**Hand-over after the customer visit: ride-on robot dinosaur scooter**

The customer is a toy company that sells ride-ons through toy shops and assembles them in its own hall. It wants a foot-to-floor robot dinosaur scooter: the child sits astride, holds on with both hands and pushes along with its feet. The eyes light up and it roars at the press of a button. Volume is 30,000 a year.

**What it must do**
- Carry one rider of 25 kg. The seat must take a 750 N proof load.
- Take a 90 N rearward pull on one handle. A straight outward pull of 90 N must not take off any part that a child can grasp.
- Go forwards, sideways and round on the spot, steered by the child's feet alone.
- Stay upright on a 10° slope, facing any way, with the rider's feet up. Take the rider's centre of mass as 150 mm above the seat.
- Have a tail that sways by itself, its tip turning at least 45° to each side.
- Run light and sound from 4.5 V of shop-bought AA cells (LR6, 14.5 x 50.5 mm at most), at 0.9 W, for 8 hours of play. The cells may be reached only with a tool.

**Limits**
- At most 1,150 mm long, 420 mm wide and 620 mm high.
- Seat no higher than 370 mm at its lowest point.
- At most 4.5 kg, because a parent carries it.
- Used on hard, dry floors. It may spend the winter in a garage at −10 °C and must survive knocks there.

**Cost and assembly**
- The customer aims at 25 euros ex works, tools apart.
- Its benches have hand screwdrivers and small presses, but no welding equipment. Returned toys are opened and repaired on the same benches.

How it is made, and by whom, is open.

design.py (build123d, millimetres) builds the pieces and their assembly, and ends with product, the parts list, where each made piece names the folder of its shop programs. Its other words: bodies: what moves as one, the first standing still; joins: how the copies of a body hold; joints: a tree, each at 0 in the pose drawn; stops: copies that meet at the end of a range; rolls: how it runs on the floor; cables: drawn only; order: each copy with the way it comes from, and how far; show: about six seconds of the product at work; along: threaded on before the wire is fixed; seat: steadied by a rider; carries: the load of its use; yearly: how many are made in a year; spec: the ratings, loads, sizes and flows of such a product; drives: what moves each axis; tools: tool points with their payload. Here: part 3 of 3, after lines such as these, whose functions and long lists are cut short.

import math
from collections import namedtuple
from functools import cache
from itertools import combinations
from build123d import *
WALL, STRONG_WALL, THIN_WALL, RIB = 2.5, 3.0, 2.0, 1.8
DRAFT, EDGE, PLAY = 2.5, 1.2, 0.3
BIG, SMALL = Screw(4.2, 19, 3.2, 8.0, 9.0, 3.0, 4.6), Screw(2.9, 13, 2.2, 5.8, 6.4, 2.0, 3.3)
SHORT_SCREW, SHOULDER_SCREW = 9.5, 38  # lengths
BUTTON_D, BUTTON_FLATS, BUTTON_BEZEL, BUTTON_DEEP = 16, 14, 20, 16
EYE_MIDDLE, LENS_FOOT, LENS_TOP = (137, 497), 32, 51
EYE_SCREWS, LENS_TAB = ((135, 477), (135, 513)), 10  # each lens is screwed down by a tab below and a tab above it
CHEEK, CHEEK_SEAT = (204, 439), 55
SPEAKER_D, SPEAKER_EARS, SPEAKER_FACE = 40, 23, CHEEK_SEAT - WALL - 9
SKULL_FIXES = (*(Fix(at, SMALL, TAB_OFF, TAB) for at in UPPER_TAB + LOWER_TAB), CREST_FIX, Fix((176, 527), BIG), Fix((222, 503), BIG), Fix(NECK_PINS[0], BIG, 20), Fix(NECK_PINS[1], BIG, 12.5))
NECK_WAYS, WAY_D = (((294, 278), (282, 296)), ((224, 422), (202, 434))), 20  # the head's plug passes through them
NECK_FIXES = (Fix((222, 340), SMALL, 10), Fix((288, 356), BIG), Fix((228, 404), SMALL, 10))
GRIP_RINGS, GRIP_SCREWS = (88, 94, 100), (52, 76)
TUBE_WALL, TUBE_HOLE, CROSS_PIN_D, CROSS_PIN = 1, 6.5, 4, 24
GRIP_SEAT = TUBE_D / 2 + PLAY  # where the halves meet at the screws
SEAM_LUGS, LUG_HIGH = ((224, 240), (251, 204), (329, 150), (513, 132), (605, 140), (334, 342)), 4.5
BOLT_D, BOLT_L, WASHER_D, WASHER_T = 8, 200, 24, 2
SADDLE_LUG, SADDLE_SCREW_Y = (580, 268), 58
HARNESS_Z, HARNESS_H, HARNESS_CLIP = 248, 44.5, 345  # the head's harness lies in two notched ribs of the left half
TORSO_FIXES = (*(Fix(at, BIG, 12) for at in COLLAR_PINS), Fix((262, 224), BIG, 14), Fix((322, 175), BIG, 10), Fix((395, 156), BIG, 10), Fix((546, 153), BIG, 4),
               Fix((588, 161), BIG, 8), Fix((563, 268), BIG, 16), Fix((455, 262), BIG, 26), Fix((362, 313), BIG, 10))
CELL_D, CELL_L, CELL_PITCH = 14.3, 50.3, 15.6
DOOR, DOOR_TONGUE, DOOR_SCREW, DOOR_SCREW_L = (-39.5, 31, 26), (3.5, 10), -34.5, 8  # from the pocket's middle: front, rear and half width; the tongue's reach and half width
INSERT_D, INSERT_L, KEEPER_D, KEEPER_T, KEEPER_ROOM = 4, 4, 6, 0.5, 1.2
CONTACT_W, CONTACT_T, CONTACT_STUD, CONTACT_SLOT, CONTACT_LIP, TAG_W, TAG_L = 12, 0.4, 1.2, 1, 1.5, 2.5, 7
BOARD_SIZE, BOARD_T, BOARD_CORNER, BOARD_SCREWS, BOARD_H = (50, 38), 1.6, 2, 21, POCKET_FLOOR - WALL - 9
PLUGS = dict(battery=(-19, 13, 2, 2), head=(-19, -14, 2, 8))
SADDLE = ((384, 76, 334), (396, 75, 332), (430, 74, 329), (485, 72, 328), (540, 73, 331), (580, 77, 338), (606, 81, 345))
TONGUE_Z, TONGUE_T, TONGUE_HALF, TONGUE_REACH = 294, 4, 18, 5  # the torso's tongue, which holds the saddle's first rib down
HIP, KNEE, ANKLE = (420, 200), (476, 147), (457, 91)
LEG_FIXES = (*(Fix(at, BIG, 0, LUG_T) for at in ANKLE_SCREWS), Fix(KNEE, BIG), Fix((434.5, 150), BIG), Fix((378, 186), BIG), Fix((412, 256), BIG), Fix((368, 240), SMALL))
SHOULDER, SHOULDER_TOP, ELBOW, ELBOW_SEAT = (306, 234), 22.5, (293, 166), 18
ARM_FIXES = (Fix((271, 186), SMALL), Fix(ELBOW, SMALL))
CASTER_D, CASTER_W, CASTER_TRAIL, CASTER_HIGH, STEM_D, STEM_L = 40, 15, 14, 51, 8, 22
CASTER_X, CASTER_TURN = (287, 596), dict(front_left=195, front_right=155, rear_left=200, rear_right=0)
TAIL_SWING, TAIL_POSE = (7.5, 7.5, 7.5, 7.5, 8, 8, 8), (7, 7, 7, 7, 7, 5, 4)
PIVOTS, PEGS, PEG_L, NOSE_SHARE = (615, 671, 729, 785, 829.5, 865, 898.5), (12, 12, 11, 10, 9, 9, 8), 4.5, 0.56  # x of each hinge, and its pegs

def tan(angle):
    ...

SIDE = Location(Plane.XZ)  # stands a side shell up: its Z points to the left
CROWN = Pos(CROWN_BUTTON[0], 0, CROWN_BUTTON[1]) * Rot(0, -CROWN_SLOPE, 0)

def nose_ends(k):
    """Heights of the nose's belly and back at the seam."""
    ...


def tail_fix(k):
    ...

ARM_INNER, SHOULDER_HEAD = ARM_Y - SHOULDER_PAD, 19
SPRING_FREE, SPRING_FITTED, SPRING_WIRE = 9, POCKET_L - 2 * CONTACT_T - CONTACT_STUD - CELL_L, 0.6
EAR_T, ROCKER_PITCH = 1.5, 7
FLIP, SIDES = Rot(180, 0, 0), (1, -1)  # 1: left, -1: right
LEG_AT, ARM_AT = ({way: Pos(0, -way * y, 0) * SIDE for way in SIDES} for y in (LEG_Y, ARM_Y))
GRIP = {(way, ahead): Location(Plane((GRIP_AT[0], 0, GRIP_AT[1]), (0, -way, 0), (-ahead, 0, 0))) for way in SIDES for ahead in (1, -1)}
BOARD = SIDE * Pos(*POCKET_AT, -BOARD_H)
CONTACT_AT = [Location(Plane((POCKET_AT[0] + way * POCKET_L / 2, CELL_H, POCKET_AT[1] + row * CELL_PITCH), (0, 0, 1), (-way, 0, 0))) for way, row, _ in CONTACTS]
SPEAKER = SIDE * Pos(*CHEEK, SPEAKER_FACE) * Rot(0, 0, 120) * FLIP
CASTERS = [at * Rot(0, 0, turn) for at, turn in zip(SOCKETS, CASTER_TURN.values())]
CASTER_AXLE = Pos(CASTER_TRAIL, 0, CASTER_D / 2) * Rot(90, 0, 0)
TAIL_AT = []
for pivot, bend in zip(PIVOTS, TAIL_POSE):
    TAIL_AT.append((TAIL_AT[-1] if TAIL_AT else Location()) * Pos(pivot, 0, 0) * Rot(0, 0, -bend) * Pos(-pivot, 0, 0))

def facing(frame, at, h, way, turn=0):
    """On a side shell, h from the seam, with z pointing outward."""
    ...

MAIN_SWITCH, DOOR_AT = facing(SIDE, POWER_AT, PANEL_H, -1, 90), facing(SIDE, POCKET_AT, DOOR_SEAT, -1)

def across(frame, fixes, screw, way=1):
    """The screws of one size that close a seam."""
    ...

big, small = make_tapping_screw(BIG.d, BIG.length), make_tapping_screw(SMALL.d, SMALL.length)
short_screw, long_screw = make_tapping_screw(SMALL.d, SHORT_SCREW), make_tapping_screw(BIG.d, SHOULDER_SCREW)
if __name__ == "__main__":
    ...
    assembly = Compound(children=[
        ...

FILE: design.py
        *[at * big for at in across(SIDE, NECK_FIXES, BIG)],  # Neck screw
        *[at * small for at in across(SIDE, NECK_FIXES, SMALL)],  # Throat screw
        *[at * big for at in across(SIDE, SKULL_FIXES, BIG)],  # Skull screw
        *[at * small for at in across(SIDE, SKULL_FIXES, SMALL)],  # Snout screw
        *[facing(SIDE, at, LENS_FOOT, way) * FLIP * small for way in SIDES for at in EYE_SCREWS],  # Lens screw
        *[SPEAKER * Pos(way * SPEAKER_EARS, 0, EAR_T) * short_screw for way in SIDES],  # Speaker screw
        *[GRIP[way, -1] * Pos(x, 0, GRIP_SEAT + SMALL.floor) * small for way in SIDES for x in GRIP_SCREWS],  # Grip screw
        *[at * small for way in SIDES for at in across(ARM_AT[way], ARM_FIXES, SMALL, way)],  # Arm screw
        *[facing(ARM_AT[way], SHOULDER, SHOULDER_HEAD, way) * long_screw for way in SIDES],  # Shoulder screw
        *[at * big for way in SIDES for at in across(LEG_AT[way], LEG_FIXES, BIG, way)],  # Leg screw
        *[at * small for way in SIDES for at in across(LEG_AT[way], LEG_FIXES, SMALL, way)],  # Shield screw
        *[at * small for k in range(7) for at in across(TAIL_AT[k] * SIDE, [tail_fix(k)], SMALL)],  # Tail screw
        *[BOARD * Pos(way * BOARD_SCREWS, 0, BOARD_T) * short_screw for way in SIDES],  # Board screw
        *[Pos(SADDLE_LUG[0], way * SADDLE_SCREW_Y, SADDLE_LUG[1] - 3.45) * FLIP * big for way in SIDES],  # Saddle screw
    ])


# ---------------------------------------------------------------- the product

def point(frame, *at):
    return [round(v, 3) for v in (frame * Pos(*at)).position]


def way_of(frame, *along):
    return [round(v, 5) for v in (frame * Pos(*along)).position - frame.position]


def copies(name, first, last=None):
    return [f"{name}-{k}" for k in range(first, (last or first) + 1)]


def made(material, finish, *names, folder=None):
    return {name: {"folder": folder or name.lower().replace(" ", "_"), "material": material, "finish": finish} for name in names}


def bought(what, *names, **more):
    return {name: {"bought": what, **more} for name in names}


def put(names, way=None, travel=None):
    return {"put": [names] if isinstance(names, str) else list(names), **({"from": list(way), "travel": travel} if way else {})}


SILVER, DARK, BLACK, GREY = "#b9babd plastic", "#3e3f3e plastic", "#262626 plastic", "#9c9ea1 plastic"
HANDS = ("left", "right")
TAIL_NAMES = [f"Tail {n}" for n in (1, 2, 3, 4, 5, 6, "cone")]
CASTER_NAMES = [name.replace("_", " ") for name in CASTER_TURN]
RIGHTWARD, LEFTWARD, DOWN = (0, 1, 0), (0, -1, 0), (0, 0, -1)
CASTER = "swivel caster, 40 mm polyurethane wheel, ball race, 8 x 22 knurled stem, 25 kg"
CONTACT, SPRING = "AA battery contact, nickel-plated steel", f"conical spring {SPRING_FREE} free"

pieces = {
    # PP is an impact copolymer, coloured in the mass
    **made("PP", SILVER, *(f"{part} {hand}" for part in ("Torso", "Neck", "Skull", "Foot", *TAIL_NAMES) for hand in HANDS)),
    **made("PP", SILVER, *(f"{limb} {hand} {shell}" for limb in ("Arm", "Leg") for hand in HANDS for shell in ("outer", "inner")), "Battery door"),
    **made("PP", DARK, "Saddle", "Crest", "Hand"),
    **made("PP", GREY, "Grip front", "Grip rear"),
    **made("PP", "#f2f2f0 plastic", "Upper teeth", "Lower teeth"),
    **made("PC", "#eef4f4 plastic", "Eye lens left", "Eye lens right"),
    **made("ABS", SILVER, "Cheek grille"),
    **made("ABS", BLACK, "Knee disc"),
    **made("ABS", BLACK, "Elbow disc", "Hip disc", "Ankle disc", folder="spoked_disc"),
    **made("mild steel S235", "zinc steel", "Grip tube", "Hip spacer"),
    **made("FR4", "green plastic", "Control board"),
    **bought(CASTER, "Caster stem", finish="zinc steel", grams=20),
    **bought(CASTER, "Caster fork", finish="zinc steel", grams=32),
    **bought(CASTER, "Caster wheel", finish="black rubber", grams=20),
    **bought("CELL AA", "Cell"),
    **bought(f"{CONTACT}, stud and solder tag", "Plus contact", finish="nickel", material="steel", grams=0.6),
    **bought(f"{CONTACT}, {SPRING} and solder tag", "Minus contact", finish="nickel", material="steel", grams=0.8, flexible=True),
    **bought(f"{CONTACT}, {SPRING} and stud", "Link contact", finish="nickel", material="steel", grams=1.4, flexible=True),
    **bought("loudspeaker 40 mm, 8 ohm 1 W, with mounting ears", "Speaker", finish="black plastic", grams=16),
    **bought("momentary push button 16 mm, snap-in, 1 A", "Sound button", finish="black plastic", grams=4),
    **bought("rocker switch KCD1, snap-in, on-off, 10 A", "Main switch", finish="black plastic", grams=5),
    **bought("LED 5", "Eye lamp"),
    **bought(f"ISO4017 M{BOLT_D}x{BOLT_L}", "Hip bolt"),
    **bought(f"large washer ISO 7093 for M{BOLT_D}, {WASHER_D} x {WASHER_T}", "Hip washer", finish="zinc steel", material="steel", grams=6.2),
    **bought(f"ISO7040 M{BOLT_D}", "Hip nut"),
    **bought(f"ISO2338 {CROSS_PIN_D}x{CROSS_PIN}", "Cross pin"),
    **bought(f"INSERT M3x{INSERT_L}", "Door insert"),
    **bought(f"ISO7045 M3x{DOOR_SCREW_L}", "Door screw"),
    **bought(f"nylon retaining washer for M3, {KEEPER_D} x {KEEPER_T}", "Screw keeper", finish="white plastic", material="nylon", grams=0.02),  # the screw stays with the door
    **bought(f"TAPPING {SMALL.d}x{SHORT_SCREW}", "Speaker screw", "Board screw"),
    **bought(f"TAPPING {BIG.d}x{SHOULDER_SCREW}", "Shoulder screw"),
    **bought(f"TAPPING {BIG.d}x{BIG.length}", *(f"{use} screw" for use in ("Torso", "Neck", "Skull", "Leg", "Saddle"))),
    **bought(f"TAPPING {SMALL.d}x{SMALL.length}", *(f"{use} screw" for use in ("Lug", "Snout", "Throat", "Lens", "Grip", "Arm", "Shield", "Tail"))),
}

bodies, joints, stops = {"frame": ["Torso left-1"]}, [], []
CONTACT_NAMES = ["Plus contact-1", *copies("Link contact", 1, 2), "Minus contact-1"]
joins = [["Main switch-1", "Torso right-1", "snap"], ["Cross pin-1", "Grip tube-1", "press"], ["Screw keeper-1", "Door screw-1", "press"]]
joins += [[name, "Torso right-1", "press"] for name in ("Door insert-1", *CONTACT_NAMES)]

for n, hand in enumerate(HANDS, 1):
    joins += [[f"{disc} disc-{n}", f"{limb} {hand} outer-1", "snap"] for disc, limb in (("Elbow", "Arm"), ("Hip", "Leg"), ("Knee", "Leg"), ("Ankle", "Leg"))]
    joins += [[f"Cheek grille-{n}", f"Skull {hand}-1", "snap"], [f"Eye lamp-{n}", f"Eye lens {hand}-1", "glue"]]
    joins += [[f"Caster stem-{k}", f"Foot {hand}-1", "press"] for k in (n, n + 2)]

for n, (name, at) in enumerate(zip(CASTER_NAMES, CASTERS), 1):
    bodies |= {f"{name} fork": [f"Caster fork-{n}"], f"{name} wheel": [f"Caster wheel-{n}"]}
    joints.append({"name": f"{name} swivel", "type": "hinge", "on": "frame", "moves": f"{name} fork", "at": point(at, 0, 0, CASTER_HIGH - 5), "axis": [0, 0, 1]})
    joints.append({"name": f"{name} wheel", "type": "hinge", "on": f"{name} fork", "moves": f"{name} wheel", "at": point(at * CASTER_AXLE, 0, 0, 0), "axis": way_of(at * CASTER_AXLE, 0, 0, 1)})

for k, name in enumerate(TAIL_NAMES):
    ahead, ends = TAIL_NAMES[k - 1] if k else "Torso", (TAIL_POSE[k] - TAIL_SWING[k], TAIL_POSE[k] + TAIL_SWING[k])
    bodies[name.lower()] = [f"{name} left-1", f"{name} right-1", f"Tail screw-{k + 1}"]
    joints.append({"name": name.lower(), "type": "hinge", "on": ahead.lower() if k else "frame", "moves": name.lower(), "at": point(TAIL_AT[k], PIVOTS[k], 0, sum(nose_ends(k)) / 2), "axis": [0, 0, 1], "range": list(ends)})
    stops += [{"joint": name.lower(), "at": end, "between": [f"{name} {hand}-1", f"{ahead} {hand}-1"]} for end, hand in zip(ends, HANDS)]


def limb_steps(n, hand, way):
    """The leg with its foot, and the arm of one side, built aside."""
    out, back = (0, -way, 0), (0, way, 0)
    leg_screws = sum(fix.screw == BIG for fix in LEG_FIXES)
    return [
        {"group": f"{hand} leg", "steps": [
            put(f"Foot {hand}-1"), *(put([f"Caster {part}-{k}" for part in ("stem", "fork", "wheel")], DOWN, 50) for k in (n, n + 2)),
            put(f"Leg {hand} outer-1", out, 60), put(f"Leg {hand} inner-1", back, 60), put(copies("Leg screw", leg_screws * (n - 1) + 1, leg_screws * n) + copies("Shield screw", n), back, 55),
            put([f"Knee disc-{n}", f"Ankle disc-{n}"], out, 15)]},
        {"group": f"{hand} arm", "steps": [put(f"Arm {hand} outer-1"), put(f"Hand-{n}", back, 40), put(f"Arm {hand} inner-1", back, 45), put(copies("Arm screw", 2 * n - 1, 2 * n), back, 30), put(f"Elbow disc-{n}", out, 15)]},
    ]


def eye_steps(n, hand, way):
    return [put(f"Skull {hand}-1"), put(f"Eye lens {hand}-1", (0, way, 0), 60), put([*copies("Lens screw", 2 * n - 1, 2 * n), f"Eye lamp-{n}"], (0, way, 0), 50), put(f"Cheek grille-{n}", (0, -way, 0), 15)]


def tail_steps(k):
    name, right = TAIL_NAMES[k], way_of(TAIL_AT[k], 0, 1, 0)
    return [put(f"{name} left-1", *((way_of(TAIL_AT[k + 1], 0, -1, 0), 45) if k < 6 else ())), put(f"{name} right-1", right, 60), put(f"Tail screw-{k + 1}", right, 60)]


order = [
    *(step for n, (hand, way) in enumerate(zip(HANDS, SIDES), 1) for step in limb_steps(n, hand, way)),
    {"group": "tube", "steps": [put("Grip tube-1"), put("Cross pin-1", (1, 0, 0), 30)]},
    {"group": "neck", "steps": [
        put("Neck left-1"), put("@tube", RIGHTWARD, 120), put("Neck right-1", RIGHTWARD, 130), put(copies("Neck screw", 1) + copies("Throat screw", 1, 2), RIGHTWARD, 70),
        put(copies("Grip front", 1, 2), (-1, 0, 0), 20), put(copies("Grip rear", 1, 2), (1, 0, 0), 30), put(copies("Grip screw", 1, 4), (1, 0, 0), 30)]},
    {"group": "right skull", "steps": eye_steps(2, "right", -1)},
    {"group": "head", "steps": [
        *eye_steps(1, "left", 1), put("Speaker-1", RIGHTWARD, 60), put(copies("Speaker screw", 1, 2), RIGHTWARD, 60), put("@neck", RIGHTWARD, 160),
        put(["Upper teeth-1", "Lower teeth-1", "Crest-1", "Sound button-1"], RIGHTWARD, 50), put("@right skull", RIGHTWARD, 175), put(copies("Skull screw", 1, 4) + copies("Snout screw", 1, 5), RIGHTWARD, 95)]},
    {"group": "tail", "steps": [step for k in reversed(range(7)) for step in tail_steps(k)]},
    {"group": "right torso", "steps": [put("Torso right-1"), put(["Main switch-1", "Door insert-1", *CONTACT_NAMES], RIGHTWARD, 30), put("Control board-1", LEFTWARD, 30), put(copies("Board screw", 1, 2), LEFTWARD, 30)]},
    put("Torso left-1"), put("@head", RIGHTWARD, 120), put("@tail", way_of(TAIL_AT[0], 0, 1, 0), 90), put("@right torso", RIGHTWARD, 120),
    put(copies("Torso screw", 1, len(TORSO_FIXES)) + copies("Lug screw", 1, len(SEAM_LUGS)), RIGHTWARD, 110),
    put("@left arm", LEFTWARD, 40), put("@right arm", RIGHTWARD, 40), put("Shoulder screw-1", LEFTWARD, 45), put("Shoulder screw-2", RIGHTWARD, 45),
    put("@left leg", LEFTWARD, 40), put("@right leg", RIGHTWARD, 40), put("Hip spacer-1", LEFTWARD, 270), put("Hip washer-1", LEFTWARD, 70), put("Hip bolt-1", LEFTWARD, 295),
    put("Hip washer-2", RIGHTWARD, 70), put("Hip nut-1", RIGHTWARD, 70), put("Hip disc-1", LEFTWARD, 45), put("Hip disc-2", RIGHTWARD, 45),
    {"put": ["Saddle-1"], "path": [[TONGUE_REACH + 2, 0, 0], [0, 0, 100]]}, put(copies("Saddle screw", 1, 2), DOWN, 30),
    put([*copies("Cell", 1, 3), "Screw keeper-1"], RIGHTWARD, 30),
    {"put": ["Battery door-1"], "turn": {"at": point(DOOR_AT, DOOR[1] + PLAY, 0, THIN_WALL), "axis": DOWN, "angle": 14}, "path": [[-5, 1.25, 0], [0, 25, 0]]}, put("Door screw-1", RIGHTWARD, 20),
]

THIN_WIRE = 1.2  # 0.2 mm2
RED_WIRE, BLACK_WIRE = "red plastic", "black plastic"


def lead(d, finish, *corners):
    """A wire laid through its corners, with a bend at each."""
    corners = [Vector(c) for c in corners]
    ways = [(b - a).normalized() for a, b in zip(corners, corners[1:])]
    through = [(corners[0], ways[0])]
    for corner, a, b in zip(corners[1:], ways, ways[1:]):
        reach = max(3.3 * d * tan(a.get_angle(b) / 2), 1)
        through += [(corner - a * reach, a), (corner + b * reach, b)]
    through.append((corners[-1], ways[-1]))
    return {"d": d, "finish": finish, "through": [["frame", [round(v, 2) for v in at], [round(v, 3) for v in way]] for at, way in through]}


def out_of(frame, x, y, z, rise):
    """A terminal, and the point at which its wire first bends."""
    return point(frame, x, y, z), point(frame, x, y, z + rise)


def pin(plug, k, rise):
    x, z, pitch, _ = PLUGS[plug]
    return out_of(BOARD, x + k * pitch, -z, BOARD_T, rise)


def laid(route, by, way=1):
    """A route moved aside, so that the wires of a bundle lie next to each other; way -1 gives its twin on the right."""
    return [(x + by[0], way * (y + by[1]), z + by[2]) for x, y, z in route]


# The two plugs on the board are left off the leads
# The harness ends in a loop, so that it is plugged in while the torso's halves stand 100 mm apart
TORSO_ROUTE = ((562, -28, 205), (520, -36, 180), (HIP[0] + 32, -HARNESS_H, HARNESS_Z), (HARNESS_CLIP - 14, -HARNESS_H, HARNESS_Z), (304, 0, 263))
NECK_ROUTE = ((NECK_WAYS[0][1][0], 0, NECK_WAYS[0][1][1]), (250, 0, 356))
HEAD_ROUTE = ((241, 0, 396), (237, 0, 415), *((x, 0, z) for x, z in NECK_WAYS[1]))
EYE_ROUTE = ((165, -11, 472), (EYE_MIDDLE[0], -15, EYE_MIDDLE[1]), (EYE_MIDDLE[0], 5 - LENS_FOOT, EYE_MIDDLE[1]))
TWIN = ((1, RED_WIRE), (-1, BLACK_WIRE))


def to_head(k, *ending):
    by = (0.8 * (-1) ** k, 1.4 * (k // 2 - 1.5), 0.6 * (-1) ** k)
    return lead(THIN_WIRE, TWIN[k % 2][1], *pin("head", k, 26 - by[1] + by[0]), *laid(TORSO_ROUTE + NECK_ROUTE + HEAD_ROUTE, by), *ending)


def tag(contact, way, rise):
    """A contact's solder tag, and the point at which its wire first bends."""
    return [point(contact, 0, way * (CELL_D / 2 + TAG_L + reach), CONTACT_T / 2) for reach in (-0.5, rise)]


# Rail: 4.5 V from three alkaline cells, through the main switch to the board's battery socket, and there through a 0.5 A resettable fuse and a diode.
# It gives 0.35 A at the peak of a roar, 0.2 A on average while it plays, and microamps asleep.
# Speaker, 0.5 W: the board's amplifier. Eye lamps, 18 mA each: resistors and a transistor. Sound button: a processor input. All by the head's harness and its one keyed plug.
cables = [
    lead(THIN_WIRE, RED_WIRE, *tag(CONTACT_AT[0], 1, 8), *out_of(MAIN_SWITCH, -ROCKER_PITCH / 2, 0, -17, -14)[::-1]),
    lead(THIN_WIRE, RED_WIRE, *out_of(MAIN_SWITCH, ROCKER_PITCH / 2, 0, -17, -28), *pin("battery", 0, 14)[::-1]),
    lead(THIN_WIRE, BLACK_WIRE, *tag(CONTACT_AT[3], -1, 20), *pin("battery", 1, 14)[::-1]),
    *(to_head(k, *out_of(CROWN, 2.5 * s, 0, -BUTTON_DEEP - 4, -40)[::-1]) for k, (s, _) in enumerate(TWIN)),
    *(to_head(2 + 2 * n + k, *laid(EYE_ROUTE, (s, 0, 0), way)) for n, way in enumerate(SIDES) for k, (s, _) in enumerate(TWIN)),
    *(to_head(6 + k, (186, -12, 441), (186, -26, 439 + 3 * s), point(SIDE, CHEEK[0] - 14, CHEEK[1] + 3 * s, SPEAKER_FACE - 4)) for k, (s, _) in enumerate(TWIN)),
]


def sway(share):
    """The tail's joints, from -1 (full left) to 1 (full right)."""
    return {name.lower(): pose + share * swing for name, pose, swing in zip(TAIL_NAMES, TAIL_POSE, TAIL_SWING)}


TRAILING = {f"{name} swivel": (180 - turn) % 360 - 180 for name, turn in zip(CASTER_NAMES, CASTER_TURN.values())}

product = {
    "name": "Ride-on robot dinosaur, a foot-to-floor toy for children, with battery light and sound",
    "yearly": 30000,
    "pieces": pieces, "bodies": bodies, "joins": joins, "joints": joints, "stops": stops, "order": order, "cables": cables,
    "drives": [],
    "rolls": {"along": [-1, 0, 0], "wheels": [[f"{name} wheel", f"Caster wheel-{n}"] for n, name in enumerate(CASTER_NAMES, 1)]},
    "tools": [{"on": "Saddle-1", "at": [SADDLE[3][0], 0, SADDLE[3][2]], "payload_kg": 25}],
    "carries": [{"on": ["Saddle-1"], "newtons": 250}],
    "seat": "Saddle-1",
    "show": [
        {"light": True, "move": {"roll": 60, **TRAILING, **sway(0)}, "seconds": 1}, {"move": {"roll": 300, **sway(0.95)}, "seconds": 1.2}, {"move": {"roll": 540, **sway(-0.95)}, "seconds": 1.4},
        {"move": {"roll": 480, **dict.fromkeys(TRAILING, 0), **sway(0.5)}, "seconds": 1}, {"move": {"roll": 0, **{name.lower(): 0 for name in TAIL_NAMES}}, "seconds": 1.6}],
    "spec": {"grams": 3600, "volts": 4.5, "watts": 0.9, "run_hours": 8,
             "loads": [{"on": "Saddle-1", "newtons": 750, "way": DOWN}, {"on": "Grip front-1", "newtons": 90, "way": [1, 0, 0]}]},
}
